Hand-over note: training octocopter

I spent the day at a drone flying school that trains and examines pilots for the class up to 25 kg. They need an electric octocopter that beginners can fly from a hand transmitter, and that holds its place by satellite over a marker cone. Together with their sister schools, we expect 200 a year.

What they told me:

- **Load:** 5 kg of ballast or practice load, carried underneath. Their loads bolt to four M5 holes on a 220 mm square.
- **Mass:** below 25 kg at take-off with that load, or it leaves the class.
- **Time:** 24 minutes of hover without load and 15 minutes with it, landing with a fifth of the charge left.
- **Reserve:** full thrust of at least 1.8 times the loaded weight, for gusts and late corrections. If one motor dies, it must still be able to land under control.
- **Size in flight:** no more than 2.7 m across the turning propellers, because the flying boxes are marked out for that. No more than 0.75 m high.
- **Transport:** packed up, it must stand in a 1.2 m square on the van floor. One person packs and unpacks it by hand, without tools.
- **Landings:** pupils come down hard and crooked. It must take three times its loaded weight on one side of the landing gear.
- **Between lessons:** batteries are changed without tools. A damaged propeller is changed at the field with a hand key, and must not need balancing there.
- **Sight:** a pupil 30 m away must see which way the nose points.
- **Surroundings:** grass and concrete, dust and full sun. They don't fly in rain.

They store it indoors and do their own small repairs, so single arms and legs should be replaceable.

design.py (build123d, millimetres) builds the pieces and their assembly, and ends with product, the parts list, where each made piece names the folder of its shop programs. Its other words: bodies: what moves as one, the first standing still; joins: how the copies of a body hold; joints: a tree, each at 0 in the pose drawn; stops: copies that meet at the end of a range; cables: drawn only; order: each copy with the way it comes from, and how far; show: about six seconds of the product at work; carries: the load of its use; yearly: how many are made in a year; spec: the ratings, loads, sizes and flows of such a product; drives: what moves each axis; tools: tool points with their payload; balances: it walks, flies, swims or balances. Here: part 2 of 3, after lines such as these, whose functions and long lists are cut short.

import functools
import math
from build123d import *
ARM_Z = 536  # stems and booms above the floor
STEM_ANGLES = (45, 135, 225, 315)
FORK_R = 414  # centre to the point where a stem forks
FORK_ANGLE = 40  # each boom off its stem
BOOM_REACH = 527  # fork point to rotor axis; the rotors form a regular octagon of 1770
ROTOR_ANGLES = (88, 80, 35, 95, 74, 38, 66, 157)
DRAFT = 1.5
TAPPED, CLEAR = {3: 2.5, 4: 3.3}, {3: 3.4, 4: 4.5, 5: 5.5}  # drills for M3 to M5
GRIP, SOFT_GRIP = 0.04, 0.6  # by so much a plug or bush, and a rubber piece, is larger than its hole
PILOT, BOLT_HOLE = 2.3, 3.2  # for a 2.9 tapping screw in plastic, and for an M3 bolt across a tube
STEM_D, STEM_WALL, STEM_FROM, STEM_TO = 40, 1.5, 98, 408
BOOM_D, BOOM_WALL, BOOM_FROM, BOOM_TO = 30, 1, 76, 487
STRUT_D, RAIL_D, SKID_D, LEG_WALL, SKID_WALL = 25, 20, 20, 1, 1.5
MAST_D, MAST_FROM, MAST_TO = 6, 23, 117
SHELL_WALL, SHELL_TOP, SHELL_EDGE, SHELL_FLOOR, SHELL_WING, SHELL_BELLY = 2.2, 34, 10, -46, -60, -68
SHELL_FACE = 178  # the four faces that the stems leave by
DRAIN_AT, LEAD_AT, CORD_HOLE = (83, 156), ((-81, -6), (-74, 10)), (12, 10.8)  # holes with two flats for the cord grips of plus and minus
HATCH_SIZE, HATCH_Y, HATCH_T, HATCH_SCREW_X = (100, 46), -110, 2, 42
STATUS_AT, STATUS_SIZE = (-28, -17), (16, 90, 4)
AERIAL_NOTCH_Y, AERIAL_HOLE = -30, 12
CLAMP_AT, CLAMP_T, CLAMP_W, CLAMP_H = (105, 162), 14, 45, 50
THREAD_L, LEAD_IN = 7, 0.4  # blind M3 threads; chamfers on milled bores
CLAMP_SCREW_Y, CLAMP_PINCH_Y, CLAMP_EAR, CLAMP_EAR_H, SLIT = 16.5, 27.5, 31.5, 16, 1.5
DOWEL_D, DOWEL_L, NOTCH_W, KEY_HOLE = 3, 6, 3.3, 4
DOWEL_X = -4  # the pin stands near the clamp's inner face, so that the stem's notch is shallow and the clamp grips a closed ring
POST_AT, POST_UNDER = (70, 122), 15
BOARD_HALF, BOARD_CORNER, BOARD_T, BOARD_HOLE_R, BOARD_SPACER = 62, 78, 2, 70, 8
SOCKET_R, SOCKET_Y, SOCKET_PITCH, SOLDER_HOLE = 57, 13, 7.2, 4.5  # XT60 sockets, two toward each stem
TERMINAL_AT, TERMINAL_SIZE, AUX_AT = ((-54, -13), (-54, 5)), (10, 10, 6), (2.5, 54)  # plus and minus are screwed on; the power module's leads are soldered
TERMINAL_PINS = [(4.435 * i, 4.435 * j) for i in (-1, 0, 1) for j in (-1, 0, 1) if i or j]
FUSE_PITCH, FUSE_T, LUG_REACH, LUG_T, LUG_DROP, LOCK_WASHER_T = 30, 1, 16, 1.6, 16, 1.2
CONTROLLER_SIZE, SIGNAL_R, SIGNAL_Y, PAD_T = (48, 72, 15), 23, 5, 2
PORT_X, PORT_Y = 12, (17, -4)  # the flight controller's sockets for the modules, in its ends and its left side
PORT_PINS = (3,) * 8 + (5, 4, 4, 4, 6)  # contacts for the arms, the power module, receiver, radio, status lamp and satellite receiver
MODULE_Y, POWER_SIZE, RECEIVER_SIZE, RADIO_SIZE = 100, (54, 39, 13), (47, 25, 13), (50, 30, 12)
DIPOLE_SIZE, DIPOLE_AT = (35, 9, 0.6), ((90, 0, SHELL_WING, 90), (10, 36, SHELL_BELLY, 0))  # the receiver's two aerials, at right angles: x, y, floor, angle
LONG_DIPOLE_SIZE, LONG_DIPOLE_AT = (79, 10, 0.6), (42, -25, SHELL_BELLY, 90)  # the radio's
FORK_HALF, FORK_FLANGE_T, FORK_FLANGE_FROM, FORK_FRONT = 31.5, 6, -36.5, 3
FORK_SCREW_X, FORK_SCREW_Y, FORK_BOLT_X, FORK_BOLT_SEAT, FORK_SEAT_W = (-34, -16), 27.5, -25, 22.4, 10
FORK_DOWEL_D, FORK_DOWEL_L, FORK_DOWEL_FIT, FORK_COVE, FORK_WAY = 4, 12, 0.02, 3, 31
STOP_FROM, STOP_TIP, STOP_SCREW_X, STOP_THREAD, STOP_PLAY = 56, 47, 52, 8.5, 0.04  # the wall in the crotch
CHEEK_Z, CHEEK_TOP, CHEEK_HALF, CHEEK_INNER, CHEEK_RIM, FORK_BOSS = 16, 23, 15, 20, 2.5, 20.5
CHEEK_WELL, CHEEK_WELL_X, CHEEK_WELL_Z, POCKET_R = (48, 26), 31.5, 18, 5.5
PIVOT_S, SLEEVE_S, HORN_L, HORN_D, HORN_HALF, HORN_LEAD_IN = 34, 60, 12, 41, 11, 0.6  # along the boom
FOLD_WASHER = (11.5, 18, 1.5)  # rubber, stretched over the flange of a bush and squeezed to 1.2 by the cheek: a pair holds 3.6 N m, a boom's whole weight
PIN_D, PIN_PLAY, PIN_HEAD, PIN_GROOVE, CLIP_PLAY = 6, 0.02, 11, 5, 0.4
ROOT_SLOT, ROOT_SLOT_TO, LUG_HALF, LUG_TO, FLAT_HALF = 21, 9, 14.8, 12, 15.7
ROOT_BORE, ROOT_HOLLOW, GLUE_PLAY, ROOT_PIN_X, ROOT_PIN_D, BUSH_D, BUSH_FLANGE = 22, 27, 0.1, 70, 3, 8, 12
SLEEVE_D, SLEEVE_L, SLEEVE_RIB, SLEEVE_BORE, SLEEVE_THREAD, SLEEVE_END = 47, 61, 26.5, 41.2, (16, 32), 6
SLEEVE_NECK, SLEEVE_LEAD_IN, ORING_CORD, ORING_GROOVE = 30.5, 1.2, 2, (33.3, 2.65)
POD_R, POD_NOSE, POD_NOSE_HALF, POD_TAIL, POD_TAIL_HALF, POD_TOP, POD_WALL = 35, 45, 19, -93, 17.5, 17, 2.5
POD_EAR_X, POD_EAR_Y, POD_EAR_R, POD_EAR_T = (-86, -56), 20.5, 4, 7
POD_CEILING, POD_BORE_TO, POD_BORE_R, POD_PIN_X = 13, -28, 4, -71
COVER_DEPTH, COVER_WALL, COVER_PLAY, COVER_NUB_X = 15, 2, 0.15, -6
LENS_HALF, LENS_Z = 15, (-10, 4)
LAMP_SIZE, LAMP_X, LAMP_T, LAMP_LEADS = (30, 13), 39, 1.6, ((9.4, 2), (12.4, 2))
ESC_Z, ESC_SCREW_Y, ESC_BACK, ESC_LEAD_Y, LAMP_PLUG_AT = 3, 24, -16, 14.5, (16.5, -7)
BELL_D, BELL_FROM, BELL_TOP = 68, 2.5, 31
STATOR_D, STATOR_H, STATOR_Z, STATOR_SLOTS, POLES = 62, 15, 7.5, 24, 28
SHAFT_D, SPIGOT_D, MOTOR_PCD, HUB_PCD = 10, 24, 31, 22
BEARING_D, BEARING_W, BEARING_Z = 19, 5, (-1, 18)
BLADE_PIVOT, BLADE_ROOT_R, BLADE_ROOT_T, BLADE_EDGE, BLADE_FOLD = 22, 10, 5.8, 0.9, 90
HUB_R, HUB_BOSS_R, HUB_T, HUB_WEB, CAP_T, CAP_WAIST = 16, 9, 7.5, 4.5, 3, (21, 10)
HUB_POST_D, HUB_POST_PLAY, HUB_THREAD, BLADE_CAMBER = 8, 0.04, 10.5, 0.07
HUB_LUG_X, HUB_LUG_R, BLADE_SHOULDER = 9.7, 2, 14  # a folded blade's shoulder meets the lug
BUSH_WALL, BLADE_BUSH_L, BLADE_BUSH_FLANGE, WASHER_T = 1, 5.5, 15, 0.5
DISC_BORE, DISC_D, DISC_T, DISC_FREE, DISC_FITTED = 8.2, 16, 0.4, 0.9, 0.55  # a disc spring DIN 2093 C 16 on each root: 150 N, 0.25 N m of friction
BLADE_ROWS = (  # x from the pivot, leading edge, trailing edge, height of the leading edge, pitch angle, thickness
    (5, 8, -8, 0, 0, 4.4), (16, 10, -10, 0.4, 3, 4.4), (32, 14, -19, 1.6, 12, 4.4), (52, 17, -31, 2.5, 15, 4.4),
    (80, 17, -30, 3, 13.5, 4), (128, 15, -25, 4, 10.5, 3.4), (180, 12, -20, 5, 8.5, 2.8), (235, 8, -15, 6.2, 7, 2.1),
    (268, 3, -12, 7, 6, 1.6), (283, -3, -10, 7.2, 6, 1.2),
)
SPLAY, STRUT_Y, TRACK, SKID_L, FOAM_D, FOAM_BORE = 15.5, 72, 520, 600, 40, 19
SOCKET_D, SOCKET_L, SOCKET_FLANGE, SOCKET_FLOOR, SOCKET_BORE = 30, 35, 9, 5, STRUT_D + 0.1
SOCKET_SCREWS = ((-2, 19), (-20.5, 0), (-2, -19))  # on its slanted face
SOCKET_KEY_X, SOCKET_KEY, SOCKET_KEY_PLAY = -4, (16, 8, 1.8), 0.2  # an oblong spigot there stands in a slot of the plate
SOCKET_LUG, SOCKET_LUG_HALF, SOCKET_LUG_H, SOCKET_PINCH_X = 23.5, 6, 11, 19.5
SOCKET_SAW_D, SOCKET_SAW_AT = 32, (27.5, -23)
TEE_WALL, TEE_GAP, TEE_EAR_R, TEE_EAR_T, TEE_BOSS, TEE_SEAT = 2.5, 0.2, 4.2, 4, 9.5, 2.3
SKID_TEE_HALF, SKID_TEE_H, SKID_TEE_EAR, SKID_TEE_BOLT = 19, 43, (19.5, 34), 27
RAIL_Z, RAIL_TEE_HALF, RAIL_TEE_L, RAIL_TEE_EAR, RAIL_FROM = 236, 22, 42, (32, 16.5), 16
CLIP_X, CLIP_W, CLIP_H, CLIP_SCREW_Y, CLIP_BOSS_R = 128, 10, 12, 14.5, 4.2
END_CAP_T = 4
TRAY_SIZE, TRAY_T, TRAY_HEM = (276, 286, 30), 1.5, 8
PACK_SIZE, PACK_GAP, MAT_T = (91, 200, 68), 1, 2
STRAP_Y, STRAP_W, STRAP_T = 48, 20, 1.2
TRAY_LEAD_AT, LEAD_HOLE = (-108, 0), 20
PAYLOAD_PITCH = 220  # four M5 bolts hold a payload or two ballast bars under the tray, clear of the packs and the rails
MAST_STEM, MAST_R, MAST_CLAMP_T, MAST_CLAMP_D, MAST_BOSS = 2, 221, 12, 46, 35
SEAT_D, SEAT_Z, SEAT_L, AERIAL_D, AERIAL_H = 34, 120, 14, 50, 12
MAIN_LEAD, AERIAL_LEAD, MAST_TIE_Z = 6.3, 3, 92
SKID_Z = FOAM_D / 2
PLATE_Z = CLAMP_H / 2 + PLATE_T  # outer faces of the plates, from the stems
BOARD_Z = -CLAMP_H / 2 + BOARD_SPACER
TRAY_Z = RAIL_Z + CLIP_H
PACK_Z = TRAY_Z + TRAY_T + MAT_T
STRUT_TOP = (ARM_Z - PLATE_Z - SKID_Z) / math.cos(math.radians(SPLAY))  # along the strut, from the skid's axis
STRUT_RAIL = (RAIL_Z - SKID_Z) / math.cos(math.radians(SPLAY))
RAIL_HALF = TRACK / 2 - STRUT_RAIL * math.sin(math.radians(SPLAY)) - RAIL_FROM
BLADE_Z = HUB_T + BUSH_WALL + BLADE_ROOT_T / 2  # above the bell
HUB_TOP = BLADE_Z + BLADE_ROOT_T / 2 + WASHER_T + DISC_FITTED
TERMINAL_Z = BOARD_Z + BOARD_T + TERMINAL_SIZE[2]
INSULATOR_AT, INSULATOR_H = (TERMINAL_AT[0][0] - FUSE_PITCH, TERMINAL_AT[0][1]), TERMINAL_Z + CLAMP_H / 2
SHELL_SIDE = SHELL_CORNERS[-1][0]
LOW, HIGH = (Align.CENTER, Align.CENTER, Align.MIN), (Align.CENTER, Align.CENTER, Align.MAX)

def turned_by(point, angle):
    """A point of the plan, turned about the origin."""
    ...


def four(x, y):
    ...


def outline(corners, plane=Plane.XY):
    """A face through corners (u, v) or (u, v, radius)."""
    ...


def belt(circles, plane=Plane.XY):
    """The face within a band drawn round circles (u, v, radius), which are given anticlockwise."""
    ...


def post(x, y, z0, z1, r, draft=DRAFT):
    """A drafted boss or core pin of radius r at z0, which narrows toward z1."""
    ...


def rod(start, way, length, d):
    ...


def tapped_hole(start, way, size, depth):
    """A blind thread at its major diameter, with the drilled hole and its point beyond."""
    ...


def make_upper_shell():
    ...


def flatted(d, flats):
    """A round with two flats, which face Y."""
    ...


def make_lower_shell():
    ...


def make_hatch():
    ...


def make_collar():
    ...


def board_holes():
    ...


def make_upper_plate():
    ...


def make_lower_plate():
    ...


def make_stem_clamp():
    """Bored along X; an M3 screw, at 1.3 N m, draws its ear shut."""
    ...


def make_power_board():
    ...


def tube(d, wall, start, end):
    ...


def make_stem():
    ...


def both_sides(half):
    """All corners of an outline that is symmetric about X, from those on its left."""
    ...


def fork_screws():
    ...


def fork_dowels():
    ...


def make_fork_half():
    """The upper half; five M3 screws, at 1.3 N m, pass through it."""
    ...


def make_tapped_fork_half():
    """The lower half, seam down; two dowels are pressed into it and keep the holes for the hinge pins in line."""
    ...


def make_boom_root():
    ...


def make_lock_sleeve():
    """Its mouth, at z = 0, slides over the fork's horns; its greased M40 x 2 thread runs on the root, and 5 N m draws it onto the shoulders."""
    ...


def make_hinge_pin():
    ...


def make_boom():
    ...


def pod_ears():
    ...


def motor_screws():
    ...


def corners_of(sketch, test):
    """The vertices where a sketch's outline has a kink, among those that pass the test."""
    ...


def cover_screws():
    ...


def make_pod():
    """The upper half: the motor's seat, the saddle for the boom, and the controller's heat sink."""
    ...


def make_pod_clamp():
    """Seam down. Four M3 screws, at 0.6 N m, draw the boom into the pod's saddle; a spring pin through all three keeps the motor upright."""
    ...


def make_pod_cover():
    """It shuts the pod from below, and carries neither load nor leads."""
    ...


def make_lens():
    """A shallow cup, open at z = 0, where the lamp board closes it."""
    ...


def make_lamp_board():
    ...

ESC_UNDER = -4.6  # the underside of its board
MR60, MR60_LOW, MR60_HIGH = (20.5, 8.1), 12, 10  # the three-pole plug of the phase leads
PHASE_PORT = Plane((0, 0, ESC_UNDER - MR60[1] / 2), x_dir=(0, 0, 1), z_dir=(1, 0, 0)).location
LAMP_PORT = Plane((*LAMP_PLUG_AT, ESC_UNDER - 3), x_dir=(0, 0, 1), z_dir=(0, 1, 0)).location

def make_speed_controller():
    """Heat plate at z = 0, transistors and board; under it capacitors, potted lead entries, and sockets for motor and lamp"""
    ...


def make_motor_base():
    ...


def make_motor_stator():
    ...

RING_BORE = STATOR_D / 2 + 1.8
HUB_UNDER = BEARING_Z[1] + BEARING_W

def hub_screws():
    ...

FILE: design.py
@functools.cache
def make_motor_bell():
    """A spoked cap on a steel flux ring."""
    r = BELL_D / 2
    with BuildPart() as bell:
        revolve(outline([
            (SHAFT_D / 2, HUB_UNDER), (6.3, HUB_UNDER), (6.3, HUB_UNDER + 1), (15, HUB_UNDER + 1), (17, BELL_TOP - 3), (RING_BORE - 1, BELL_TOP - 4), (RING_BORE, BELL_TOP - 5),
            (RING_BORE, BELL_FROM), (r, BELL_FROM), (r, BELL_TOP - 2.2), (r - 1.2, BELL_TOP - 1), (HUB_R + 3, BELL_TOP - 1), (HUB_R + 1, BELL_TOP), (SHAFT_D / 2, BELL_TOP),
        ], Plane.XZ), Axis.Z)
        with BuildSketch(Plane.XY.offset(BELL_TOP)):
            with PolarLocations(25, 6, 30):
                SlotOverall(19, 8, rotation=90)
        extrude(amount=-5, mode=Mode.SUBTRACT)
        add([rod((x, y, BELL_TOP), (0, 0, -1), 8, 3) for x, y in hub_screws()], mode=Mode.SUBTRACT)
    return bell.part


@functools.cache
def make_motor_magnets():
    with BuildPart() as magnets:
        with BuildSketch(Plane.XY.offset(STATOR_Z - 0.5)):
            Circle(RING_BORE)
            Circle(STATOR_D / 2 + 0.3, mode=Mode.SUBTRACT)
            with PolarLocations(STATOR_D / 2 + 0.4, POLES):
                Rectangle(2, 1.2, mode=Mode.SUBTRACT)
        extrude(amount=STATOR_H + 1)
    return magnets.part


CIRCLIP_Z = BEARING_Z[0] - 1.8


@functools.cache
def make_motor_shaft():
    r, end = SHAFT_D / 2, BELL_TOP + 3.5
    with BuildPart() as shaft:
        revolve(outline([(3, CIRCLIP_Z - 1.2), (r, CIRCLIP_Z - 1.2), (r, CIRCLIP_Z), (r - 0.2, CIRCLIP_Z), (r - 0.2, CIRCLIP_Z + 1.1), (r, CIRCLIP_Z + 1.1), (r, BELL_TOP), (r - 0.02, BELL_TOP), (r - 0.02, end - 0.5), (r - 0.5, end), (3, end)], Plane.XZ), Axis.Z)
    return shaft.part


@functools.cache
def ring(bore, outside, height):
    with BuildPart() as part:
        Cylinder(outside / 2, height, align=LOW)
        Cylinder(bore / 2, height, align=LOW, mode=Mode.SUBTRACT)
    return part.part


@functools.cache
def make_circlip():
    with BuildPart() as clip:
        with BuildSketch():
            with Locations((0, 0.36)):
                Circle(6.24)
            with Locations((0, -6)):
                RectangleRounded(8.4, 3.6, 1)
            Circle(SHAFT_D / 2 - 0.2, mode=Mode.SUBTRACT)
            Rectangle(2.4, 10, align=(Align.CENTER, Align.MAX), mode=Mode.SUBTRACT)
            with Locations((-2.7, -6.2), (2.7, -6.2)):
                Circle(0.75, mode=Mode.SUBTRACT)
        extrude(amount=1)
    return clip.part


# ---------------------------------------------------------------- propeller


def hub_outline():
    return belt([(BLADE_PIVOT, 0, BLADE_ROOT_R), (0, 0, HUB_R), (-BLADE_PIVOT, 0, BLADE_ROOT_R), (0, 0, HUB_R)])


def hub_boss(side, radius=HUB_BOSS_R):
    """The band round a pivot's circle and the foot of its lug."""
    return belt([(side * BLADE_PIVOT, 0, radius), (side * HUB_LUG_X, 0, HUB_LUG_R + 0.4)])


@functools.cache
def make_hub():
    """Each blade swings on a post, which takes its pull of 830 N; the cap is screwed down on the posts, and so sets the disc springs."""
    with BuildPart() as hub:
        extrude(hub_outline(), amount=HUB_WEB, dir=(0, 0, 1))
        for side in (1, -1):
            extrude(hub_boss(side), amount=HUB_T, dir=(0, 0, 1))
        with GridLocations(2 * BLADE_PIVOT, 1, 2, 1):
            Cylinder((HUB_POST_D - HUB_POST_PLAY) / 2, HUB_TOP, align=LOW)
        add([rod((x, 0, HUB_T), (0, 0, 1), HUB_TOP - HUB_T, 2 * HUB_LUG_R) for x in (-HUB_LUG_X, HUB_LUG_X)])
        add([tapped_hole((x, 0, HUB_TOP), (0, 0, -1), 4, HUB_THREAD) for x in (-BLADE_PIVOT, BLADE_PIVOT)], mode=Mode.SUBTRACT)
        Cylinder(SHAFT_D / 2, HUB_T, align=LOW, mode=Mode.SUBTRACT)
        Cone(SHAFT_D / 2 + LEAD_IN, SHAFT_D / 2, LEAD_IN, align=LOW, mode=Mode.SUBTRACT)
        with Locations(*hub_screws()):
            Cylinder(CLEAR[3] / 2, HUB_T, align=LOW, mode=Mode.SUBTRACT)
    return hub.part


@functools.cache
def make_hub_cap():
    """Its waist lets the hub's four screws and their key pass, so that a propeller comes off whole."""
    with BuildPart() as cap:
        with BuildSketch():
            SlotCenterToCenter(2 * BLADE_PIVOT, 2 * BLADE_ROOT_R)
            with GridLocations(1, CAP_WAIST[1] + BLADE_ROOT_R, 1, 2):
                RectangleRounded(CAP_WAIST[0], BLADE_ROOT_R, 2, mode=Mode.SUBTRACT)
            with GridLocations(2 * BLADE_PIVOT, 1, 2, 1):
                Circle(CLEAR[4] / 2, mode=Mode.SUBTRACT)
        extrude(amount=CAP_T)
    return cap.part


def blade_rows(count=29):
    """The blade's rows at even steps, on curves that pass through the given ones without overshooting."""
    rates = [[(v - u) / (b[0] - a[0]) for u, v in zip(a, b)] for a, b in zip(BLADE_ROWS, BLADE_ROWS[1:])]
    slopes = [rates[0], *([2 * p * q / (p + q) if p * q > 0 else 0 for p, q in zip(a, b)] for a, b in zip(rates, rates[1:])), rates[-1]]
    rows = []
    for i in range(count):
        x = BLADE_ROWS[0][0] + (BLADE_ROWS[-1][0] - BLADE_ROWS[0][0]) * i / (count - 1)
        k = max(j for j in range(len(rates)) if BLADE_ROWS[j][0] <= x)
        h = BLADE_ROWS[k + 1][0] - BLADE_ROWS[k][0]
        t = (x - BLADE_ROWS[k][0]) / h
        rows.append([(1 + 2 * t) * (1 - t) ** 2 * a + t * (1 - t) ** 2 * h * p + t * t * (3 - 2 * t) * b + t * t * (t - 1) * h * q for a, b, p, q in zip(BLADE_ROWS[k], BLADE_ROWS[k + 1], slopes[k], slopes[k + 1])])
    return rows


AEROFOIL = ((0, 0, 0), (0.04, 0.19, 0.45), (0.14, 0.58, 0.84), (0.32, 0.96, 1), (0.55, 0.94, 0.84), (0.8, 0.56, 0.43), (1, 0, 0))  # shares of chord, camber and thickness


def mean_line(x, lead, trail, height, pitch):
    """From the leading edge to the trailing edge: straight at the root, and fully arched from the widest place outward."""
    chord, grown = lead - trail, min(1, (x - BLADE_ROWS[0][0]) / (BLADE_ROWS[3][0] - BLADE_ROWS[0][0]))
    camber = BLADE_CAMBER * chord * grown * grown * (3 - 2 * grown)
    return [Vector(x, lead - chord * t, height - chord * t * math.tan(math.radians(pitch)) + camber * arch) for t, arch, _ in AEROFOIL]


def blade_section(*row):
    """An aerofoil, hollow below, with a narrow land at each edge."""
    upper, lower = [[p + Vector(0, 0, way * (BLADE_EDGE + (row[5] - BLADE_EDGE) * swell) / 2) for p, (_, _, swell) in zip(mean_line(*row[:5]), AEROFOIL)] for way in (1, -1)]
    knots = [math.sqrt(t) for t, _, _ in AEROFOIL]
    return Wire([Edge.make_spline(upper, parameters=knots), Edge.make_line(upper[-1], lower[-1]), Edge.make_spline(lower, parameters=knots), Edge.make_line(lower[0], upper[0])])


BLADE_EYE = HUB_POST_D + 2 * BUSH_WALL  # H7 for a flanged bush 8 x 10


@functools.cache
def make_blade_ccw():
    """Blades are paired by weight to 0.1 g, and each propeller is balanced before it is fitted."""
    with BuildPart() as blade:
        with BuildSketch() as root:
            Circle(BLADE_ROOT_R)
            add(outline(both_sides([(HUB_LUG_R, BLADE_SHOULDER, 1), (HUB_LUG_R + 3, BLADE_SHOULDER, 1), (BLADE_ROOT_R + 0.5, BLADE_ROWS[0][1] - 0.5, 1)])))
            fillet(corners_of(root.sketch_local, lambda v: True), 1.5)
        extrude(amount=BLADE_ROOT_T / 2, taper=1)
        mirror(about=Plane.XY)
        add(Solid.make_loft([blade_section(*row) for row in blade_rows()]))
        Cylinder(BLADE_EYE / 2, BLADE_ROOT_T, mode=Mode.SUBTRACT)
    return blade.part


@functools.cache
def make_blade_cw():
    with BuildPart() as blade:
        add(make_blade_ccw())
        mirror(about=Plane.XZ, mode=Mode.REPLACE)
    return blade.part


# ---------------------------------------------------------------- landing gear and tray

SOCKET_FACE = Plane((0, 0, 0), x_dir=(math.cos(math.radians(SPLAY)), 0, -math.sin(math.radians(SPLAY))), z_dir=(math.sin(math.radians(SPLAY)), 0, math.cos(math.radians(SPLAY))))
SOCKET_PINCH_Z = -SOCKET_L + SOCKET_LUG_H / 2


@functools.cache
def socket_sketches():
    """Its flange, and its barrel at the lug."""
    with BuildSketch() as lug:
        Circle(SOCKET_D / 2)
        with Locations((SOCKET_LUG / 2, 0)):
            RectangleRounded(SOCKET_LUG, 2 * SOCKET_LUG_HALF, 1)
        fillet(corners_of(lug.sketch_local, lambda v: True), 2.2)
    return belt([(0, 0, SOCKET_D / 2), *[(x - 1, y, 5.5) for x, y in SOCKET_SCREWS]]), lug.sketch


def socket_key():
    with BuildSketch() as key:
        with Locations((SOCKET_KEY_X, 0)):
            SlotOverall(*SOCKET_KEY[:2], rotation=90)
    return key.sketch.face()


@functools.cache
def make_leg_socket():
    """Z runs up the strut and X outward; the slanted face lies under the lower plate. Its M3 pinch screw takes 0.4 N m: more crushes the strut."""
    flange, lug = socket_sketches()
    with BuildPart() as socket:
        extrude(flange, amount=SOCKET_FLANGE, both=True)
        split(bisect_by=SOCKET_FACE, keep=Keep.BOTTOM)
        extrude(SOCKET_FACE * socket_key(), amount=SOCKET_KEY[2], dir=SOCKET_FACE.z_dir)
        with Locations((0, 0, -SOCKET_FLANGE)):
            Cylinder(SOCKET_D / 2, SOCKET_L - SOCKET_FLANGE, align=HIGH)
        extrude(Pos(0, 0, -SOCKET_L) * lug, amount=SOCKET_LUG_H, dir=(0, 0, 1))
        revolve(outline([(0, -SOCKET_L), (SOCKET_BORE / 2 + LEAD_IN, -SOCKET_L), (SOCKET_BORE / 2, -SOCKET_L + LEAD_IN), (SOCKET_BORE / 2, -SOCKET_FLOOR), (0, -SOCKET_FLOOR)], Plane.XZ), Axis.Z, mode=Mode.SUBTRACT)
        with BuildSketch(Plane.XZ):
            with Locations((SOCKET_SAW_AT[0], SOCKET_SAW_AT[1] - SOCKET_L / 2)):
                SlotCenterToCenter(SOCKET_L, SOCKET_SAW_D, rotation=90)
        extrude(amount=SLIT / 2, both=True, mode=Mode.SUBTRACT)
        add([rod((SOCKET_PINCH_X, 0, SOCKET_PINCH_Z), (0, s, 0), SOCKET_LUG_HALF, d) for s, d in ((-1, CLEAR[3]), (1, 3))], mode=Mode.SUBTRACT)
        add([rod(SOCKET_FACE.from_local_coords((x, y, 1)), -SOCKET_FACE.z_dir, 18, 4) for x, y in SOCKET_SCREWS], mode=Mode.SUBTRACT)
    return socket.part


@functools.cache
def make_strut():
    """Along X from the skid's axis."""
    with BuildPart() as strut:
        add(tube(STRUT_D, LEG_WALL, SKID_D / 2, STRUT_TOP - SOCKET_FLOOR))
        add([rod((STRUT_RAIL, -STRUT_D, 0), (0, 1, 0), 2 * STRUT_D, BOLT_HOLE), rod((SKID_TEE_BOLT, 0, -STRUT_D), (0, 0, 1), 2 * STRUT_D, BOLT_HOLE)], mode=Mode.SUBTRACT)
    return strut.part


@functools.cache
def make_rail():
    with BuildPart() as rail:
        add(tube(RAIL_D, LEG_WALL, -RAIL_HALF, RAIL_HALF))
    return rail.part


@functools.cache
def make_skid():
    with BuildPart() as skid:
        add(tube(SKID_D, SKID_WALL, END_CAP_T - SKID_L / 2, SKID_L / 2 - END_CAP_T))
        with GridLocations(2 * STRUT_Y, 1, 2, 1):
            Cylinder(BOLT_HOLE / 2, 2 * SKID_D, mode=Mode.SUBTRACT)
    return skid.part


FOAM_MIDDLE, FOAM_END = 2 * (STRUT_Y - SKID_TEE_HALF), SKID_L / 2 - END_CAP_T - STRUT_Y - SKID_TEE_HALF


@functools.cache
def make_foam(length):
    with BuildPart() as foam:
        add(tube(FOAM_D, (FOAM_D - FOAM_BORE) / 2, -length / 2, length / 2))
    return foam.part


def make_middle_foam():
    return make_foam(FOAM_MIDDLE)


def make_end_foam():
    return make_foam(FOAM_END)


@functools.cache
def make_end_cap():
    plug, rim = SKID_D / 2 - SKID_WALL + SOFT_GRIP / 2, FOAM_D / 2 - 0.2
    with BuildPart() as cap:
        revolve(outline([(0, 0), (plug - 3.5, 0, 1), (plug - 3, -14), (plug - 1.2, -14), (plug, -12), (plug, 0), (rim, 0), (rim, END_CAP_T, 2), (SKID_D / 2 + 1, END_CAP_T), (SKID_D / 2, END_CAP_T - 1), (0, END_CAP_T - 1)], Plane.XZ), Axis.Z)
    return cap.part


def tee_barrel(bore, start, end):
    """The outside of a tee's barrel along X, with coned ends."""
    r = bore / 2
    return Solid.revolve(outline([(start, 0), (start, r - 1), (start + 1, r + TEE_WALL), (end - 1, r + TEE_WALL), (end, r - 1), (end, 0)]), 360, Axis.X)


def tee_barrels(run_d, run_half, branch_d, branch_l, angle):
    return [tee_barrel(run_d, -run_half, run_half), tee_barrel(branch_d, 4.5, branch_l).rotate(Axis.Z, angle)]


SKID_TEE, RAIL_TEE = (SKID_D, SKID_TEE_HALF, STRUT_D, SKID_TEE_H, 90), (STRUT_D, RAIL_TEE_HALF, RAIL_D, RAIL_TEE_L, 90 - SPLAY)
SKID_TEE_BOLTS = ((0, 0, SKID_D / 2 + TEE_SEAT), (0, SKID_TEE_BOLT, STRUT_D / 2 + TEE_SEAT))  # x, y and seat of each cross bolt
RAIL_TEE_BOLTS = ((0, 0, STRUT_D / 2 + TEE_SEAT),)


def bolt_seats(bolts):
    """The room over the flats that the cross bolts bear on."""
    return [post(x, y, z, z + 8, 4.4, -10) for x, y, z in bolts]


def tee_half(run_d, run_half, branch_d, branch_l, angle, ear, bosses, bolts):
    """Half a tee above its seam: a run along X, and a branch at an angle with an ear on each side.

    So many of the ears have a boss for a tapping screw; the screws pass through the others."""
    ears = [turned_by((ear[0], s * ear[1]), angle) for s in (1, -1)]
    bore = outline([(0, 0), (5, min(branch_d, run_d - 4) / 2), (run_d / 2, branch_d / 2), (branch_l + 1, branch_d / 2), (branch_l + 1, 0)])
    with BuildPart() as tee:
        add(tee_barrels(run_d, run_half, branch_d, branch_l, angle))
        with Locations((0, 0, TEE_GAP)):
            Box(200, 200, 60, align=HIGH, mode=Mode.SUBTRACT)
        extrude(belt([(*ears[0], TEE_EAR_R), (*turned_by((run_d / 2, branch_d / 2), angle), 5), (*turned_by((run_d / 2, -branch_d / 2), angle), 5), (*ears[1], TEE_EAR_R)], Plane.XY.offset(TEE_GAP)), amount=TEE_EAR_T, dir=(0, 0, 1), taper=DRAFT)
        add([*[post(x, y, z - TEE_SEAT - 2, z, 4) for x, y, z in bolts], *[post(x, y, TEE_EAR_T, TEE_BOSS, 3.5) for x, y in ears[:bosses]]])
        add(bolt_seats(bolts), mode=Mode.SUBTRACT)
        add([rod((-run_half - 1, 0, 0), (1, 0, 0), 2 * run_half + 2, run_d), Solid.revolve(bore, 360, Axis.X).rotate(Axis.Z, angle)], mode=Mode.SUBTRACT)
        add([post(x, y, TEE_BOSS, 0, (PILOT + 0.1 if k < bosses else CLEAR[3] + 0.2) / 2, 0.6) for k, (x, y) in enumerate(ears)] + [rod((x, y, 0), (0, 0, 1), z, BOLT_HOLE) for x, y, z in bolts], mode=Mode.SUBTRACT)
    return tee.part


@functools.cache
def make_skid_tee():
    with BuildPart() as tee:
        add(tee_half(*SKID_TEE, SKID_TEE_EAR[::-1], 1, SKID_TEE_BOLTS))
    return tee.part


@functools.cache
def make_rail_tee_a():
    with BuildPart() as tee:
        add(tee_half(*RAIL_TEE, RAIL_TEE_EAR, 0, RAIL_TEE_BOLTS))
    return tee.part


@functools.cache
def make_rail_tee_b():
    with BuildPart() as tee:
        add(tee_half(*RAIL_TEE, RAIL_TEE_EAR, 2, RAIL_TEE_BOLTS))
        mirror(about=Plane.XZ, mode=Mode.REPLACE)
    return tee.part


def clip_holes():
    return [post(0, s * CLIP_SCREW_Y, 0, CLIP_H, d / 2 + 0.06, 0.55) for s, d in ((1, CLEAR[3]), (-1, PILOT))]


@functools.cache
def make_rail_clip():
    """Half a ring clip, with one screw through it and one into it; the tray lies on the upper one's bosses."""
    r, w = RAIL_D / 2, CLIP_W / 2
    with BuildPart() as clip:
        revolve(outline([(-w, r), (0.6 - w, CLIP_H - 0.1), (w - 0.6, CLIP_H - 0.1), (w, r)]), Axis.X)
        with Locations((0, 0, TEE_GAP)):
            Box(60, 60, 60, align=HIGH, mode=Mode.SUBTRACT)
        add([post(0, s * CLIP_SCREW_Y, TEE_GAP, CLIP_H, CLIP_BOSS_R) for s in (1, -1)])
        add(clip_holes(), mode=Mode.SUBTRACT)
    return clip.part


def clip_screws():
    return four(CLIP_X, STRUT_Y + CLIP_SCREW_Y)


TRAY_BEND = 2 * TRAY_T  # outer radius; the inner one is one thickness
STRAP_X = PACK_SIZE[0] + PACK_GAP / 2


@functools.cache
def tray_floor():
    """The flat of the floor, between the bends."""
    with BuildSketch() as floor:
        Rectangle(TRAY_SIZE[0] - 2 * TRAY_BEND, TRAY_SIZE[1] - 2 * TRAY_BEND)
        with Locations(*four(TRAY_SIZE[0] / 2 - TRAY_BEND, TRAY_SIZE[1] / 2 - TRAY_BEND)):
            Rectangle(2 * TRAY_T, 2 * TRAY_T, mode=Mode.SUBTRACT)  # corner reliefs
        with Locations(*four(STRAP_X + 1, STRAP_Y)):
            SlotOverall(STRAP_W + 6, 5, rotation=90, mode=Mode.SUBTRACT)
        with Locations(*clip_screws()):
            Circle(CLEAR[3] / 2, mode=Mode.SUBTRACT)
        with GridLocations(PAYLOAD_PITCH, PAYLOAD_PITCH, 2, 2):
            Circle(CLEAR[5] / 2, mode=Mode.SUBTRACT)
        with Locations(TRAY_LEAD_AT):
            Circle(LEAD_HOLE / 2, mode=Mode.SUBTRACT)
        with GridLocations(STRAP_X, 2 * STRAP_Y + 54, 2, 2):
            RectangleRounded(58, 26, 10, mode=Mode.SUBTRACT)  # lightening holes
        with GridLocations(STRAP_X, 1, 2, 1):
            RectangleRounded(58, 60, 10, mode=Mode.SUBTRACT)
    return floor.sketch.face()


def tray_wall(half, length):
    """One wall at x = half: a bend, an upright and a hem that is folded outward."""
    t, h = TRAY_T, TRAY_SIZE[2]
    with BuildSketch(Plane.XZ) as section:
        with BuildLine():
            RadiusArc((half - 2 * t, 0), (half, 2 * t), -2 * t)
            Line((half, 2 * t), (half, h - 2 * t))
            ThreePointArc((half, h - 2 * t), (half + t, h - t), (half + 2 * t, h - 2 * t))
            Polyline((half + 2 * t, h - 2 * t), (half + 2 * t, h - TRAY_HEM), (half + 3 * t, h - TRAY_HEM), (half + 3 * t, h - 2 * t))
            ThreePointArc((half + 3 * t, h - 2 * t), (half + t, h), (half - t, h - 2 * t))
            Line((half - t, h - 2 * t), (half - t, 2 * t))
            RadiusArc((half - t, 2 * t), (half - 2 * t, t), t)
            Line((half - 2 * t, t), (half - 2 * t, 0))
        make_face()
    return Solid.extrude(section.sketch.face().moved(Pos(0, -length / 2)), (0, length, 0))


@functools.cache
def make_tray():
    with BuildPart() as tray:
        extrude(tray_floor(), amount=TRAY_T, dir=(0, 0, 1))
        for k in range(4):
            add(tray_wall(TRAY_SIZE[k % 2] / 2, TRAY_SIZE[1 - k % 2] - 2 * TRAY_BEND - 2 * TRAY_T).rotate(Axis.Z, 90 * k))
    return tray.part


@functools.cache
def make_mat():
    """Keeps the packs from sliding"""
    with BuildPart() as mat:
        with BuildSketch():
            RectangleRounded(2 * STRAP_X - 10, 2 * STRAP_Y + 24, 8)
            with GridLocations(STRAP_X, 1, 2, 1):
                RectangleRounded(58, 60, 10, mode=Mode.SUBTRACT)
        extrude(amount=MAT_T)
    return mat.part


@functools.cache
def make_strap():
    """Round both packs and under the tray's floor, at z = 0."""
    top = PACK_Z - TRAY_Z + PACK_SIZE[2]
    loop = lambda t: outline([(-STRAP_X - t, -t, 0.3 + t), (STRAP_X + t, -t, 0.3 + t), (STRAP_X + t, top + t, 6 + t), (-STRAP_X - t, top + t, 6 + t)], Plane.XZ)
    with BuildPart() as strap:
        extrude(loop(STRAP_T), amount=STRAP_W / 2, both=True)
        extrude(loop(0), amount=STRAP_W / 2, both=True, mode=Mode.SUBTRACT)
    return strap.part


# ---------------------------------------------------------------- aerial

MAST_PINCH_Y, MAST_EAR_H = MAST_CLAMP_D / 2 + 4.5, 12


def mast_clamp_outline():
    with BuildSketch(Plane.YZ) as side:
        Circle(MAST_CLAMP_D / 2)
        with Locations((0, MAST_BOSS / 2)):
            RectangleRounded(MAST_CLAMP_T, MAST_BOSS, 2)
        with Locations((MAST_PINCH_Y / 2 + 2, 0)):
            RectangleRounded(MAST_PINCH_Y + 4, MAST_EAR_H, 1)
        fillet(corners_of(side.sketch_local, lambda v: True), 2.2)
    return side.sketch.face()


@functools.cache
def make_mast_clamp():
    with BuildPart() as clamp:
        extrude(mast_clamp_outline(), amount=MAST_CLAMP_T / 2, both=True)
        Cylinder(STEM_D / 2, MAST_CLAMP_T, rotation=(0, 90, 0), mode=Mode.SUBTRACT)
        chamfer(clamp.edges().filter_by(GeomType.CIRCLE).filter_by(lambda e: abs(e.radius - STEM_D / 2) < 0.1), LEAD_IN)
        with Locations((0, STEM_D * 3 / 4, 0)):
            Box(MAST_CLAMP_T, STEM_D, SLIT, mode=Mode.SUBTRACT)
        add([rod((0, MAST_PINCH_Y, 0), (0, 0, s), MAST_EAR_H / 2, d) for s, d in ((1, CLEAR[3]), (-1, 3))], mode=Mode.SUBTRACT)
        add(rod((0, 0, MAST_FROM), (0, 0, 1), MAST_BOSS, MAST_D + GLUE_PLAY), mode=Mode.SUBTRACT)
    return clamp.part


@functools.cache
def make_mast():
    with BuildPart() as mast:
        add(rod((MAST_FROM, 0, 0), (1, 0, 0), MAST_TO - MAST_FROM, MAST_D))
    return mast.part


def seat_outside():
    return [(4.5, -SEAT_L), (5, -SEAT_L + 0.5), (5, -6), (8, -3.5), (SEAT_D / 2, -2.5), (SEAT_D / 2, 0)]


@functools.cache
def make_aerial_seat():
    bore = (MAST_D + GLUE_PLAY) / 2
    with BuildPart() as seat:
        revolve(outline([(0, MAST_TO - SEAT_Z), (bore, MAST_TO - SEAT_Z), (bore, -SEAT_L), *seat_outside(), (0, 0)], Plane.XZ), Axis.Z)
    return seat.part


@functools.cache
def make_aerial():
    with BuildPart() as puck:
        revolve(outline([(0, 0), (AERIAL_D / 2, 0, 1.5), (AERIAL_D / 2, AERIAL_H - 2, 5), (AERIAL_D / 4, AERIAL_H), (0, AERIAL_H)], Plane.XZ), Axis.Z)
    return puck.part


# ---------------------------------------------------------------- other bought parts


@functools.cache
def case(size, radius):
    """A pack, a module or a pad, standing on z = 0."""
    with BuildPart() as part:
        Box(*size, align=LOW)
        fillet(part.edges() if size[2] > 2 * radius else part.edges().filter_by(Axis.Z), radius)
    return part.part


def keyed(w, t):
    """The outline of a plug, with two corners cut so that it goes in one way only."""
    return outline([(-t / 2, -w / 2), (t / 2, -w / 2), (t / 2, w / 2 - t / 3), (t / 6, w / 2), (-t / 6, w / 2), (-t / 2, w / 2 - t / 3)])


@functools.cache
def plug_half(w, t, length, female):
    """One half of an XT plug pair. They meet at z = 0; the female lies below, and its nose stands in the other."""
    with BuildPart() as part:
        extrude(keyed(w, t), amount=-length if female else length)
        extrude(keyed(w - 2.2 + GRIP * female, t - 2.2 + GRIP * female), amount=7, mode=Mode.ADD if female else Mode.SUBTRACT)
    return part.part


XT60, XT90 = (15.5, 8.1), (21, 10)
XT60_LOW, XT60_HIGH, XT90_LOW, XT90_HIGH, SIGNAL_IN, SIGNAL_OUT = 8, 14, 22, 30, 4, 4
SIGNAL_PITCH, SIGNAL_T = 2, 4


def signal_socket(pins):
    """The room that a signal plug goes into, from its floor."""
    return Solid.extrude(keyed(pins * SIGNAL_PITCH + 1, SIGNAL_T), (0, 0, 2 * SIGNAL_IN))


@functools.cache
def signal_plug(pins):
    with BuildPart() as plug:
        extrude(keyed(pins * SIGNAL_PITCH + 1 + GRIP, SIGNAL_T + GRIP), amount=SIGNAL_IN + SIGNAL_OUT)
    return plug.part


def controller_ports():
    """The floors of its sockets: eight on top for the arms, then power, receiver, radio, status lamp and satellite receiver."""
    x, y, z = CONTROLLER_SIZE[0] / 2 - SIGNAL_IN, CONTROLLER_SIZE[1] / 2 - SIGNAL_IN, CONTROLLER_SIZE[2] / 2
    sides = [((PORT_X, y), (0, 1)), ((PORT_X, -y), (0, -1)), ((-PORT_X, -y), (0, -1)), *[((-x, across), (-1, 0)) for across in PORT_Y]]
    on_top = [Rot(0, 0, a) * Pos(SIGNAL_R, s * SIGNAL_Y, CONTROLLER_SIZE[2] - SIGNAL_IN) for a in STEM_ANGLES for s in (-1, 1)]
    return on_top + [Plane((*point, z), x_dir=(0, 0, 1), z_dir=(*outward, 0)).location for point, outward in sides]


@functools.cache
def make_flight_controller():
    with BuildPart() as unit:
        add(case(CONTROLLER_SIZE, 2))
        add([signal_socket(pins).moved(port) for pins, port in zip(PORT_PINS, controller_ports())], mode=Mode.SUBTRACT)
    return unit.part


@functools.cache
def screw(kind, d, length):
    """Socket screws to ISO 4762 (cap) and ISO 7380 (button), and pan-head tapping screws."""
    head, high, key = {("cap", 3): (5.5, 3, 2.5), ("cap", 4): (7, 4, 3), ("button", 3): (5.7, 1.65, 2), ("button", 4): (7.6, 2.2, 2.5), ("button", 5): (9.5, 2.75, 3), ("tapping", 2.9): (5.5, 2.4, 2)}[kind, d]
    crown = {"cap": [(head / 2, 0.9 * high), (0.45 * head, high)], "button": [(head / 2, 0.25 * high), (0.4 * head, 0.7 * high), (0.25 * head, high)], "tapping": [(head / 2, 0.6 * high), (0.33 * head, high)]}[kind]
    tip = (0.3, 2.3) if kind == "tapping" else (0.38 * d, 0.12 * d)
    with BuildPart() as part:
        revolve(outline([(0, -length), (tip[0], -length), (d / 2, tip[1] - length), (d / 2, 0), (head / 2, 0), *crown, (0, high)], Plane.XZ), Axis.Z)
        with BuildSketch(Plane.XY.offset(high)):
            RegularPolygon(key / 2, 6, major_radius=False)
        extrude(amount=-0.55 * high, mode=Mode.SUBTRACT)
    return part.part


@functools.cache
def lock_nut(d):
    flats, hexagon, high = {3: (5.5, 2.4, 4), 4: (7, 3.2, 5)}[d]
    with BuildPart() as nut:
        with BuildSketch():
            RegularPolygon(flats / 2, 6, major_radius=False)
        extrude(amount=hexagon)
        add(post(0, 0, hexagon, high, 0.47 * flats, 14))
        Cylinder(d / 2, 2 * high, mode=Mode.SUBTRACT)
    return nut.part


@functools.cache
def standoff(length, depth, stud=0):
    with BuildPart() as part:
        with BuildSketch():
            RegularPolygon(2.75, 6, major_radius=False)
        extrude(amount=length)
        add(rod((0, 0, length), (0, 0, -1), depth, 3), mode=Mode.SUBTRACT)
        add(rod((0, 0, 0), (0, 0, -1), stud, 3) if stud else rod((0, 0, 0), (0, 0, 1), depth, 3), mode=Mode.ADD if stud else Mode.SUBTRACT)
    return part.part


@functools.cache
def flanged_bush(bore, length, flange):
    """Its flange stands on z = 0."""
    r, outside, end = bore / 2, (bore + GRIP) / 2 + BUSH_WALL, BUSH_WALL - length
    with BuildPart() as bush:
        revolve(outline([(r, end), (outside - 0.3, end), (outside, end + 0.5), (outside, 0), (flange / 2, 0), (flange / 2, BUSH_WALL), (r + 0.3, BUSH_WALL), (r, BUSH_WALL - 0.3)], Plane.XZ), Axis.Z)
    return bush.part


@functools.cache
def make_disc_spring():
    """At its free height."""
    with BuildPart() as disc:
        revolve(outline([(DISC_D / 2, 0), (DISC_D / 2, DISC_T), (DISC_BORE / 2, DISC_FREE), (DISC_BORE / 2, DISC_FREE - DISC_T)], Plane.XZ), Axis.Z)
    return disc.part


@functools.cache
def dowel(d, length):
    with BuildPart() as pin:
        Cylinder(d / 2, length, align=LOW)
        chamfer(pin.edges().filter_by(GeomType.CIRCLE), d / 10)
    return pin.part


@functools.cache
def make_e_clip():
    with BuildPart() as clip:
        with BuildSketch():
            Circle(5.5)
            Circle(PIN_GROOVE / 2, mode=Mode.SUBTRACT)
            add(outline([(0, -2.05), (2, -2.05), (6, -3.2), (6, 3.2), (2, 2.05), (0, 2.05)]), mode=Mode.SUBTRACT)
        extrude(amount=0.7)
    return clip.part


@functools.cache
def make_o_ring():
    with BuildPart() as o_ring:
        Torus((BOOM_D + ORING_CORD) / 2, ORING_CORD / 2)
    return o_ring.part


@functools.cache
def spring_pin(d, length):
    """As it sits in its hole."""
    with BuildPart() as pin:
        revolve(outline([(0.3 * d, 0), (0.4 * d, 0), (d / 2, 0.2 * d), (d / 2, length - 0.2 * d), (0.4 * d, length), (0.3 * d, length)], Plane.XZ), Axis.Z)
        Box(0.12 * d, d, length, align=(Align.CENTER, Align.MIN, Align.MIN), mode=Mode.SUBTRACT)
    return pin.part


@functools.cache
def grommet(hole, bore, panel):
    r, rim, lip = hole / 2, hole - bore / 2, 2
    with BuildPart() as part:
        revolve(outline([(bore / 2, -lip, 0.4), (rim, -lip, 0.8), (rim, 0), (r, 0), (r, panel), (rim, panel), (rim, panel + lip, 0.8), (bore / 2, panel + lip, 0.4)], Plane.XZ), Axis.Z)
    return part.part

@functools.cache
def make_cord_grip():
    """Closed, as it is fitted. The head stands on z = 0, and the cone snaps in behind the shell's floor."""
    (hole, flats), cord, neck, head, tail = CORD_HOLE, 6, 2.5, 6.4, 9.6
    with BuildPart() as grip:
        revolve(outline([(0, 0), (hole / 2 - 0.1, 0), (hole / 2 - 0.1, -neck), (hole / 2 + 0.5, -neck), (hole / 2 - 0.9, -tail), (0, -tail)], Plane.XZ), Axis.Z)
        Box(2 * hole, flats - 0.2, 2 * tail, mode=Mode.INTERSECT)
        extrude(flatted(hole + 3, flats + 2.4), amount=head, dir=(0, 0, 1))
        fillet(grip.edges().group_by(Axis.Z)[-1], 0.8)
        add(rod((0, 0, -tail), (0, 0, 1), head + tail, cord), mode=Mode.SUBTRACT)
        for y, z in ((0.5, -tail), (-0.5, -0.35 * tail), (0.5, 0.4 * head)):  # the ridges between these bend and grip the lead
            add(rod((0, y, z), (0, 0, 1), 0.4 * tail, cord), mode=Mode.SUBTRACT)
        Box(2 * hole, 0.3, tail, align=HIGH, mode=Mode.SUBTRACT)
        Box(hole, 0.3, head, align=(Align.MAX, Align.CENTER, Align.MIN), mode=Mode.SUBTRACT)
    return grip.part


@functools.cache
def make_mast_tie():
    band = lambda t: belt([(0, 0, MAST_D / 2 + t), (0, -(MAST_D + AERIAL_LEAD) / 2, AERIAL_LEAD / 2 + t)])
    with BuildPart() as tie:
        extrude(band(1), amount=1.25, both=True)
        with Locations((0, MAST_D / 2 + 2, 0)):
            Box(5, 3.5, 4.5)
        extrude(band(0), amount=3, both=True, mode=Mode.SUBTRACT)
    return tie.part


@functools.cache
def make_terminal():
    with BuildPart() as block:
        Box(*TERMINAL_SIZE, align=LOW)
        with Locations(*TERMINAL_PINS):
            Box(1.13, 1.13, BOARD_T + 0.5, align=HIGH)
        Cylinder(2.5, TERMINAL_SIZE[2], align=LOW, mode=Mode.SUBTRACT)
    return block.part


INSULATOR_THREADS = (6.5, 7)  # below and above


@functools.cache
def make_insulator():
    with BuildPart() as part:
        Cylinder(5.5, INSULATOR_H, align=LOW)
        with BuildSketch(Plane.XY.offset(1)):
            RegularPolygon(7.5, 6, major_radius=False, rotation=30)
        extrude(amount=INSULATOR_H - 5)
        add([rod((0, 0, 0), (0, 0, 1), INSULATOR_THREADS[0], 5), rod((0, 0, INSULATOR_H), (0, 0, -1), INSULATOR_THREADS[1], 5)], mode=Mode.SUBTRACT)
    return part.part


@functools.cache
def make_main_fuse():
    """Its blade stands on z = 0, along X."""
    with BuildPart() as fuse:
        with BuildSketch():
            RectangleRounded(FUSE_PITCH + 11.6, 12, 3)
            with GridLocations(FUSE_PITCH, 1, 2, 1):
                Circle(2.65, mode=Mode.SUBTRACT)
        extrude(amount=FUSE_T)
        with Locations((0, 0, -3)):
            add(case((16, 12, 8.2), 0.8))
    return fuse.part


@functools.cache
def make_cable_lug():
    """Its eye stands on z = 0; the barrel hangs down at its far end."""
    with BuildPart() as lug:
        extrude(belt([(0, 0, 5.5), (LUG_REACH, 0, 3.6)]), amount=LUG_T, dir=(0, 0, 1))
        add(rod((LUG_REACH, 0, 0), (0, 0, -1), LUG_DROP, 7))
        Cylinder(2.65, LUG_T, align=LOW, mode=Mode.SUBTRACT)
    return lug.part


# ---------------------------------------------------------------- places

UNDER = Rot(180, 0, 0)
BODY = Pos(0, 0, ARM_Z)
STEMS = [BODY * Rot(0, 0, a) for a in STEM_ANGLES]
FORKS = [s * Pos(FORK_R, 0, 0) for s in STEMS]
ARMS = range(8)
SIDES = [-1, 1] * 4  # to the right or left of its stem; a left rotor turns anticlockwise
BOOMS = [FORKS[n // 2] * Rot(0, 0, SIDES[n] * FORK_ANGLE) for n in ARMS]
PIVOTS = [b * Pos(PIVOT_S, 0, 0) for b in BOOMS]
SLEEVES = [b * Pos(SLEEVE_S, 0, 0) * Rot(0, 90, 0) for b in BOOMS]
PODS = [b * Pos(BOOM_REACH, 0, 0) for b in BOOMS]
LENSES = [p * Plane((LAMP_X, 0, sum(LENS_Z) / 2), x_dir=(0, 1, 0), z_dir=(1, 0, 0)).location for p in PODS]
ESCS = [p * Pos(0, 0, ESC_Z) for p in PODS]
MOTORS = [p * Pos(0, 0, POD_TOP) for p in PODS]
ROTORS = [Pos(m.position) * Rot(0, 0, a) for m, a in zip(MOTORS, ROTOR_ANGLES)]
BLADES = [r * Rot(0, 0, a) * Pos(BLADE_PIVOT, 0, BELL_TOP + BLADE_Z) for r in ROTORS for a in (0, 180)]
CLAMPS = [s * Pos(r, 0, 0) for s in STEMS for r in CLAMP_AT]
SOCKETS = [STEMS[n // 2] * Pos(SOCKET_R, SIDES[n] * SOCKET_Y, BOARD_Z + BOARD_T + XT60_LOW) for n in ARMS]
CONTROLLER = BODY * Pos(0, 0, BOARD_Z + BOARD_T + PAD_T)
SIGNALS = [CONTROLLER * port for port in controller_ports()]
MODULES = [BODY * Pos(0, MODULE_Y, -CLAMP_H / 2), BODY * Pos(0, -MODULE_Y, -CLAMP_H / 2), BODY * Pos(0, HATCH_Y, -PLATE_Z) * UNDER]
DIPOLES = [BODY * Pos(x, y, floor + SHELL_WALL) * Rot(0, 0, a) for x, y, floor, a in (*DIPOLE_AT, LONG_DIPOLE_AT)]
FUSE = BODY * Pos(INSULATOR_AT[0] + FUSE_PITCH / 2, INSULATOR_AT[1], TERMINAL_Z)
LUGS = [BODY * Pos(*INSULATOR_AT, TERMINAL_Z + FUSE_T) * Rot(0, 0, 90), BODY * Pos(*TERMINAL_AT[1], TERMINAL_Z) * Rot(0, 0, 180)]  # plus and minus
CONTACTS = [FUSE * Pos(FUSE_PITCH / 2, 0, FUSE_T), *[lug * Pos(0, 0, LUG_T) for lug in LUGS[::-1]]]  # on the two terminals, and on the insulator
MAST = STEMS[MAST_STEM] * Pos(MAST_R, 0, 0)
SKIDS = [Rot(0, 0, a) * Pos(TRACK / 2, 0, SKID_Z) * Rot(0, -SPLAY, 0) for a in (0, 180)]  # Z up the struts, X outward
ALONG_SKID = Plane((0, 0, 0), x_dir=(0, 1, 0), z_dir=(1, 0, 0)).location
LEGS = [s * Pos(0, y, 0) for s in SKIDS for y in (-STRUT_Y, STRUT_Y)]
SKID_TEES = [leg * ALONG_SKID for leg in LEGS]
RAIL_TEES = [leg * Plane((0, 0, STRUT_RAIL), x_dir=(0, 0, 1), z_dir=(0, -1, 0)).location for leg in LEGS]
TEE_EARS = [t * Rot(0, a, 0) * Pos(*SKID_TEE_EAR) for t in SKID_TEES for a in (0, 180)] + [t * Rot(0, 0, 90 - SPLAY) * Pos(RAIL_TEE_EAR[0], s * RAIL_TEE_EAR[1]) for t in RAIL_TEES for s in (1, -1)]
CLIPS = [Pos(x, y, RAIL_Z) * Rot(0, 0, 0 if y > 0 else 180) for x, y in four(CLIP_X, STRUT_Y)]
SKID_BOLTS, STRUT_BOLTS = [(t, SKID_TEE_BOLTS[0]) for t in SKID_TEES], [(t, RAIL_TEE_BOLTS[0]) for t in RAIL_TEES] + [(t, SKID_TEE_BOLTS[1]) for t in SKID_TEES]
EAR_Z = TEE_GAP + TEE_EAR_T
PLUGS = [Plane((-143, -10, 160), x_dir=(4, 0, 7), z_dir=(7, 0, -4)).location, Plane((0, 160, 210), x_dir=(-7, 0, 4), z_dir=(-4, 0, -7)).location]  # hanging on their leads

if __name__ == "__main__":
    assembly = Compound(children=[
        BODY * make_upper_shell(),  # Upper shell-1
        BODY * make_lower_shell(),  # Lower shell-1
        *[BODY * Pos(x, y, PLATE_Z + 2) * screw("button", 3, 10) for x, y in four(*POST_AT)],  # Upper shell screw
        *[BODY * Pos(x, y, -PLATE_Z - POST_UNDER - SHELL_WALL) * UNDER * screw("button", 3, 8) for x, y in four(*POST_AT)],  # Lower shell screw
        BODY * Pos(0, HATCH_Y, SHELL_BELLY - HATCH_T) * make_hatch(),  # Hatch-1
        *[BODY * Pos(x, HATCH_Y, SHELL_BELLY - HATCH_T) * UNDER * screw("tapping", 2.9, 9.5) for x in (-HATCH_SCREW_X, HATCH_SCREW_X)],  # Hatch screw
        BODY * Pos(*STATUS_AT, SHELL_BELLY) * UNDER * case(STATUS_SIZE, 1.5),  # Status lamp-1
        *[BODY * Pos(x, y, SHELL_WING) * UNDER * make_cord_grip() for x, y in LEAD_AT],  # Cord grip
        BODY * Pos(-SHELL_SIDE, AERIAL_NOTCH_Y, 0) * Rot(0, 90, 0) * grommet(AERIAL_HOLE, 8, SHELL_WALL),  # Shell grommet-1
        *[s * Pos(SHELL_FACE, 0, 0) * Rot(0, 90, 0) * make_collar() for s in STEMS],  # Collar
        BODY * Pos(0, 0, -PLATE_Z) * make_lower_plate(),  # Lower plate-1
        BODY * Pos(0, 0, CLAMP_H / 2) * make_upper_plate(),  # Upper plate-1
        *[c * make_stem_clamp() for c in CLAMPS],  # Stem clamp
        *[c * Pos(0, CLAMP_PINCH_Y, CLAMP_EAR_H / 2) * screw("cap", 3, 16) for c in CLAMPS],  # Clamp screw
        *[c * Pos(DOWEL_X, 0, CLAMP_H / 2 - DOWEL_L - 0.5) * spring_pin(DOWEL_D, DOWEL_L) for c in CLAMPS[::2]],  # Stem pin
        *[c * side * Pos(0, y, PLATE_Z) * screw("button", 3, 8) for side in (UNDER, Pos()) for c in CLAMPS for y in (-CLAMP_SCREW_Y, CLAMP_SCREW_Y)],  # Plate screw
        *[BODY * Pos(x, y, -CLAMP_H / 2) * standoff(CLAMP_H, 8) for x, y in four(*POST_AT)],  # Post
        *[BODY * Pos(x, y, -PLATE_Z) * UNDER * standoff(POST_UNDER, 8, 6) for x, y in four(*POST_AT)],  # Shell post
        *[BODY * Pos(x, y, -CLAMP_H / 2) * ring(3, 6, BOARD_SPACER) for x, y in board_holes()],  # Board spacer
        *[BODY * place * screw("button", 3, 5) for place in [Pos(x, y, -PLATE_Z) * UNDER for x, y in board_holes()] + [Pos(x, y, BOARD_Z + BOARD_T) for x, y in board_holes()]],  # Board screw
        BODY * Pos(0, 0, BOARD_Z) * make_power_board(),  # Power board-1
        *[BODY * Pos(x, y, BOARD_Z + BOARD_T) * make_terminal() for x, y in TERMINAL_AT],  # Board terminal
        BODY * Pos(*INSULATOR_AT, -CLAMP_H / 2) * make_insulator(),  # Insulator-1
        BODY * Pos(*INSULATOR_AT, -PLATE_Z) * UNDER * screw("button", 5, 8),  # Insulator screw-1
        FUSE * make_main_fuse(),  # Main fuse-1
        *[lug * make_cable_lug() for lug in LUGS],  # Cable lug
        *[c * ring(5.1, 9.2, LOCK_WASHER_T) for c in CONTACTS],  # Lock washer
        *[c * Pos(0, 0, LOCK_WASHER_T) * screw("button", 5, 8) for c in CONTACTS[:2]],  # Terminal screw
        CONTACTS[2] * Pos(0, 0, LOCK_WASHER_T) * screw("button", 5, 10),  # Fuse screw-1
        *[s * plug_half(*XT60, XT60_LOW, True) for s in SOCKETS],  # Arm socket
        *[s * plug_half(*XT60, XT60_HIGH, False) for s in SOCKETS],  # Arm plug
        BODY * Pos(0, 0, BOARD_Z + BOARD_T) * case((CONTROLLER_SIZE[0] - 4, CONTROLLER_SIZE[1] - 4, PAD_T), 3),  # Controller pad-1
        CONTROLLER * make_flight_controller(),  # Flight controller-1
        *[s * signal_plug(PORT_PINS[0]) for s in SIGNALS[:8]],  # Signal plug
        SIGNALS[8] * signal_plug(PORT_PINS[8]),  # Supply plug-1
        *[s * signal_plug(PORT_PINS[9]) for s in SIGNALS[9:12]],  # Module plug
        SIGNALS[12] * signal_plug(PORT_PINS[12]),  # Satellite plug-1
        *[m * case((40, 20, PAD_T), 3) for m in MODULES],  # Module pad
        MODULES[0] * Pos(0, 0, PAD_T) * case(POWER_SIZE, 2),  # Power module-1
        MODULES[1] * Pos(0, 0, PAD_T) * case(RECEIVER_SIZE, 2),  # Receiver-1
        MODULES[2] * Pos(0, 0, PAD_T) * case(RADIO_SIZE, 2),  # Radio-1
        *[place * case(DIPOLE_SIZE, 1) for place in DIPOLES[:2]],  # Receiver aerial
        DIPOLES[2] * case(LONG_DIPOLE_SIZE, 1),  # Radio aerial-1
        MAST * make_mast_clamp(),  # Mast clamp-1
        MAST * Pos(0, MAST_PINCH_Y, MAST_EAR_H / 2) * screw("cap", 3, 12),  # Mast screw-1
        MAST * Rot(0, -90, 0) * make_mast(),  # Mast-1
        MAST * Pos(0, 0, MAST_TIE_Z) * make_mast_tie(),  # Mast tie-1
        MAST * Pos(0, 0, SEAT_Z) * make_aerial_seat(),  # Aerial seat-1
        MAST * Pos(0, 0, SEAT_Z) * make_aerial(),  # Satellite receiver-1
        *[s * make_stem() for s in STEMS],  # Stem
        *[f * make_fork_half() for f in FORKS],  # Fork half
        *[f * UNDER * make_tapped_fork_half() for f in FORKS],  # Tapped fork half
        *[f * Pos(x, y, -FORK_DOWEL_L / 2) * dowel(FORK_DOWEL_D, FORK_DOWEL_L) for f in FORKS for x, y in fork_dowels()],  # Fork dowel
        *[f * Pos(x, y, FORK_FLANGE_T) * screw("cap", 3, 12) for f in FORKS for x, y in fork_screws()],  # Fork screw
        *[f * Pos(STOP_SCREW_X, 0, CHEEK_WELL_Z) * screw("cap", 3, 25) for f in FORKS],  # Stop screw
        *[f * UNDER * Pos(FORK_BOLT_X, 0, FORK_BOLT_SEAT) * screw("cap", 3, 50) for f in FORKS],  # Fork bolt
        *[f * Pos(FORK_BOLT_X, 0, FORK_BOLT_SEAT) * lock_nut(3) for f in FORKS],  # Fork nut
        *[p * make_hinge_pin() for p in PIVOTS],  # Hinge pin
        *[p * Pos(0, 0, -FORK_BOSS - CLIP_PLAY - 0.75) * make_e_clip() for p in PIVOTS],  # Hinge clip
        *[p * make_boom_root() for p in PIVOTS],  # Boom root
        *[p * side * Pos(0, 0, LUG_HALF) * flanged_bush(PIN_D, 4, BUSH_FLANGE) for p in PIVOTS for side in (Pos(), UNDER)],  # Hinge bush
        *[p * side * Pos(0, 0, LUG_HALF) * ring(*FOLD_WASHER) for p in PIVOTS for side in (Pos(), UNDER)],  # Fold washer
        *[p * Pos(ROOT_PIN_X, 0, -17.5) * spring_pin(ROOT_PIN_D, 35) for p in PIVOTS],  # Root pin
        *[s * make_lock_sleeve() for s in SLEEVES],  # Lock sleeve
        *[s * Pos(0, 0, SLEEVE_L - SLEEVE_END / 2) * make_o_ring() for s in SLEEVES],  # Sleeve ring
        *[b * make_boom() for b in BOOMS],  # Boom
        *[p * make_pod() for p in PODS],  # Pod
        *[p * UNDER * make_pod_clamp() for p in PODS],  # Pod clamp
        *[p * Pos(x, y, -POD_EAR_T) * UNDER * screw("cap", 3, 14) for p in PODS for x, y in pod_ears()],  # Pod screw
        *[p * Pos(POD_PIN_X, 0, -17.5) * spring_pin(ROOT_PIN_D, 35) for p in PODS],  # Pod pin
        *[p * make_pod_cover() for p in PODS],  # Pod cover
        *[p * Pos(x, y, -COVER_DEPTH) * UNDER * screw("button", 3, 20) for p in PODS for x, y in cover_screws()],  # Cover screw
        *[place * make_lens() for place in LENSES[:5] + LENSES[7:]],  # Green lens
        *[place * make_lens() for place in LENSES[5:7]],  # Red lens
        *[place * Pos(0, 0, -LAMP_T) * make_lamp_board() for place in LENSES],  # Lamp board
        *[c * make_speed_controller() for c in ESCS],  # Speed controller
        *[c * PHASE_PORT * plug_half(*MR60, MR60_LOW, True) for c in ESCS],  # Phase plug
        *[c * LAMP_PORT * signal_plug(2) for c in ESCS],  # Lamp plug
        *[p * Pos(0, s * ESC_SCREW_Y, ESC_Z + ESC_UNDER) * UNDER * screw("button", 3, 10) for p in PODS for s in (1, -1)],  # Controller screw
        *[p * Pos(x, y, POD_CEILING) * UNDER * screw("cap", 3, 10) for p in PODS for x, y in motor_screws()],  # Motor screw
        *[m * make_motor_base() for m in MOTORS],  # Motor base
        *[m * make_motor_stator() for m in MOTORS],  # Motor stator
        *[m * Pos(0, 0, z) * ring(13, BEARING_D, BEARING_W) for m in MOTORS for z in BEARING_Z],  # Bearing outer ring
        *[r * Pos(0, 0, z) * ring(SHAFT_D, 12.9, BEARING_W) for r in ROTORS for z in BEARING_Z],  # Bearing inner ring
        *[r * make_motor_shaft() for r in ROTORS],  # Motor shaft
        *[r * Pos(0, 0, CIRCLIP_Z + 1) * ring(SHAFT_D, 12.8, 0.8) for r in ROTORS],  # Preload washer
        *[r * Pos(0, 0, CIRCLIP_Z) * make_circlip() for r in ROTORS],  # Motor circlip
        *[r * make_motor_bell() for r in ROTORS],  # Motor bell
        *[r * make_motor_magnets() for r in ROTORS],  # Motor magnets
        *[r * Pos(0, 0, BELL_TOP) * make_hub() for r in ROTORS],  # Hub
        *[r * Pos(x, y, BELL_TOP + HUB_WEB) * screw("cap", 3, 10) for r in ROTORS for x, y in hub_screws()],  # Hub screw
        *[b * make_blade_cw() for k, b in enumerate(BLADES) if SIDES[k // 2] < 0],  # Blade CW
        *[b * make_blade_ccw() for k, b in enumerate(BLADES) if SIDES[k // 2] > 0],  # Blade CCW
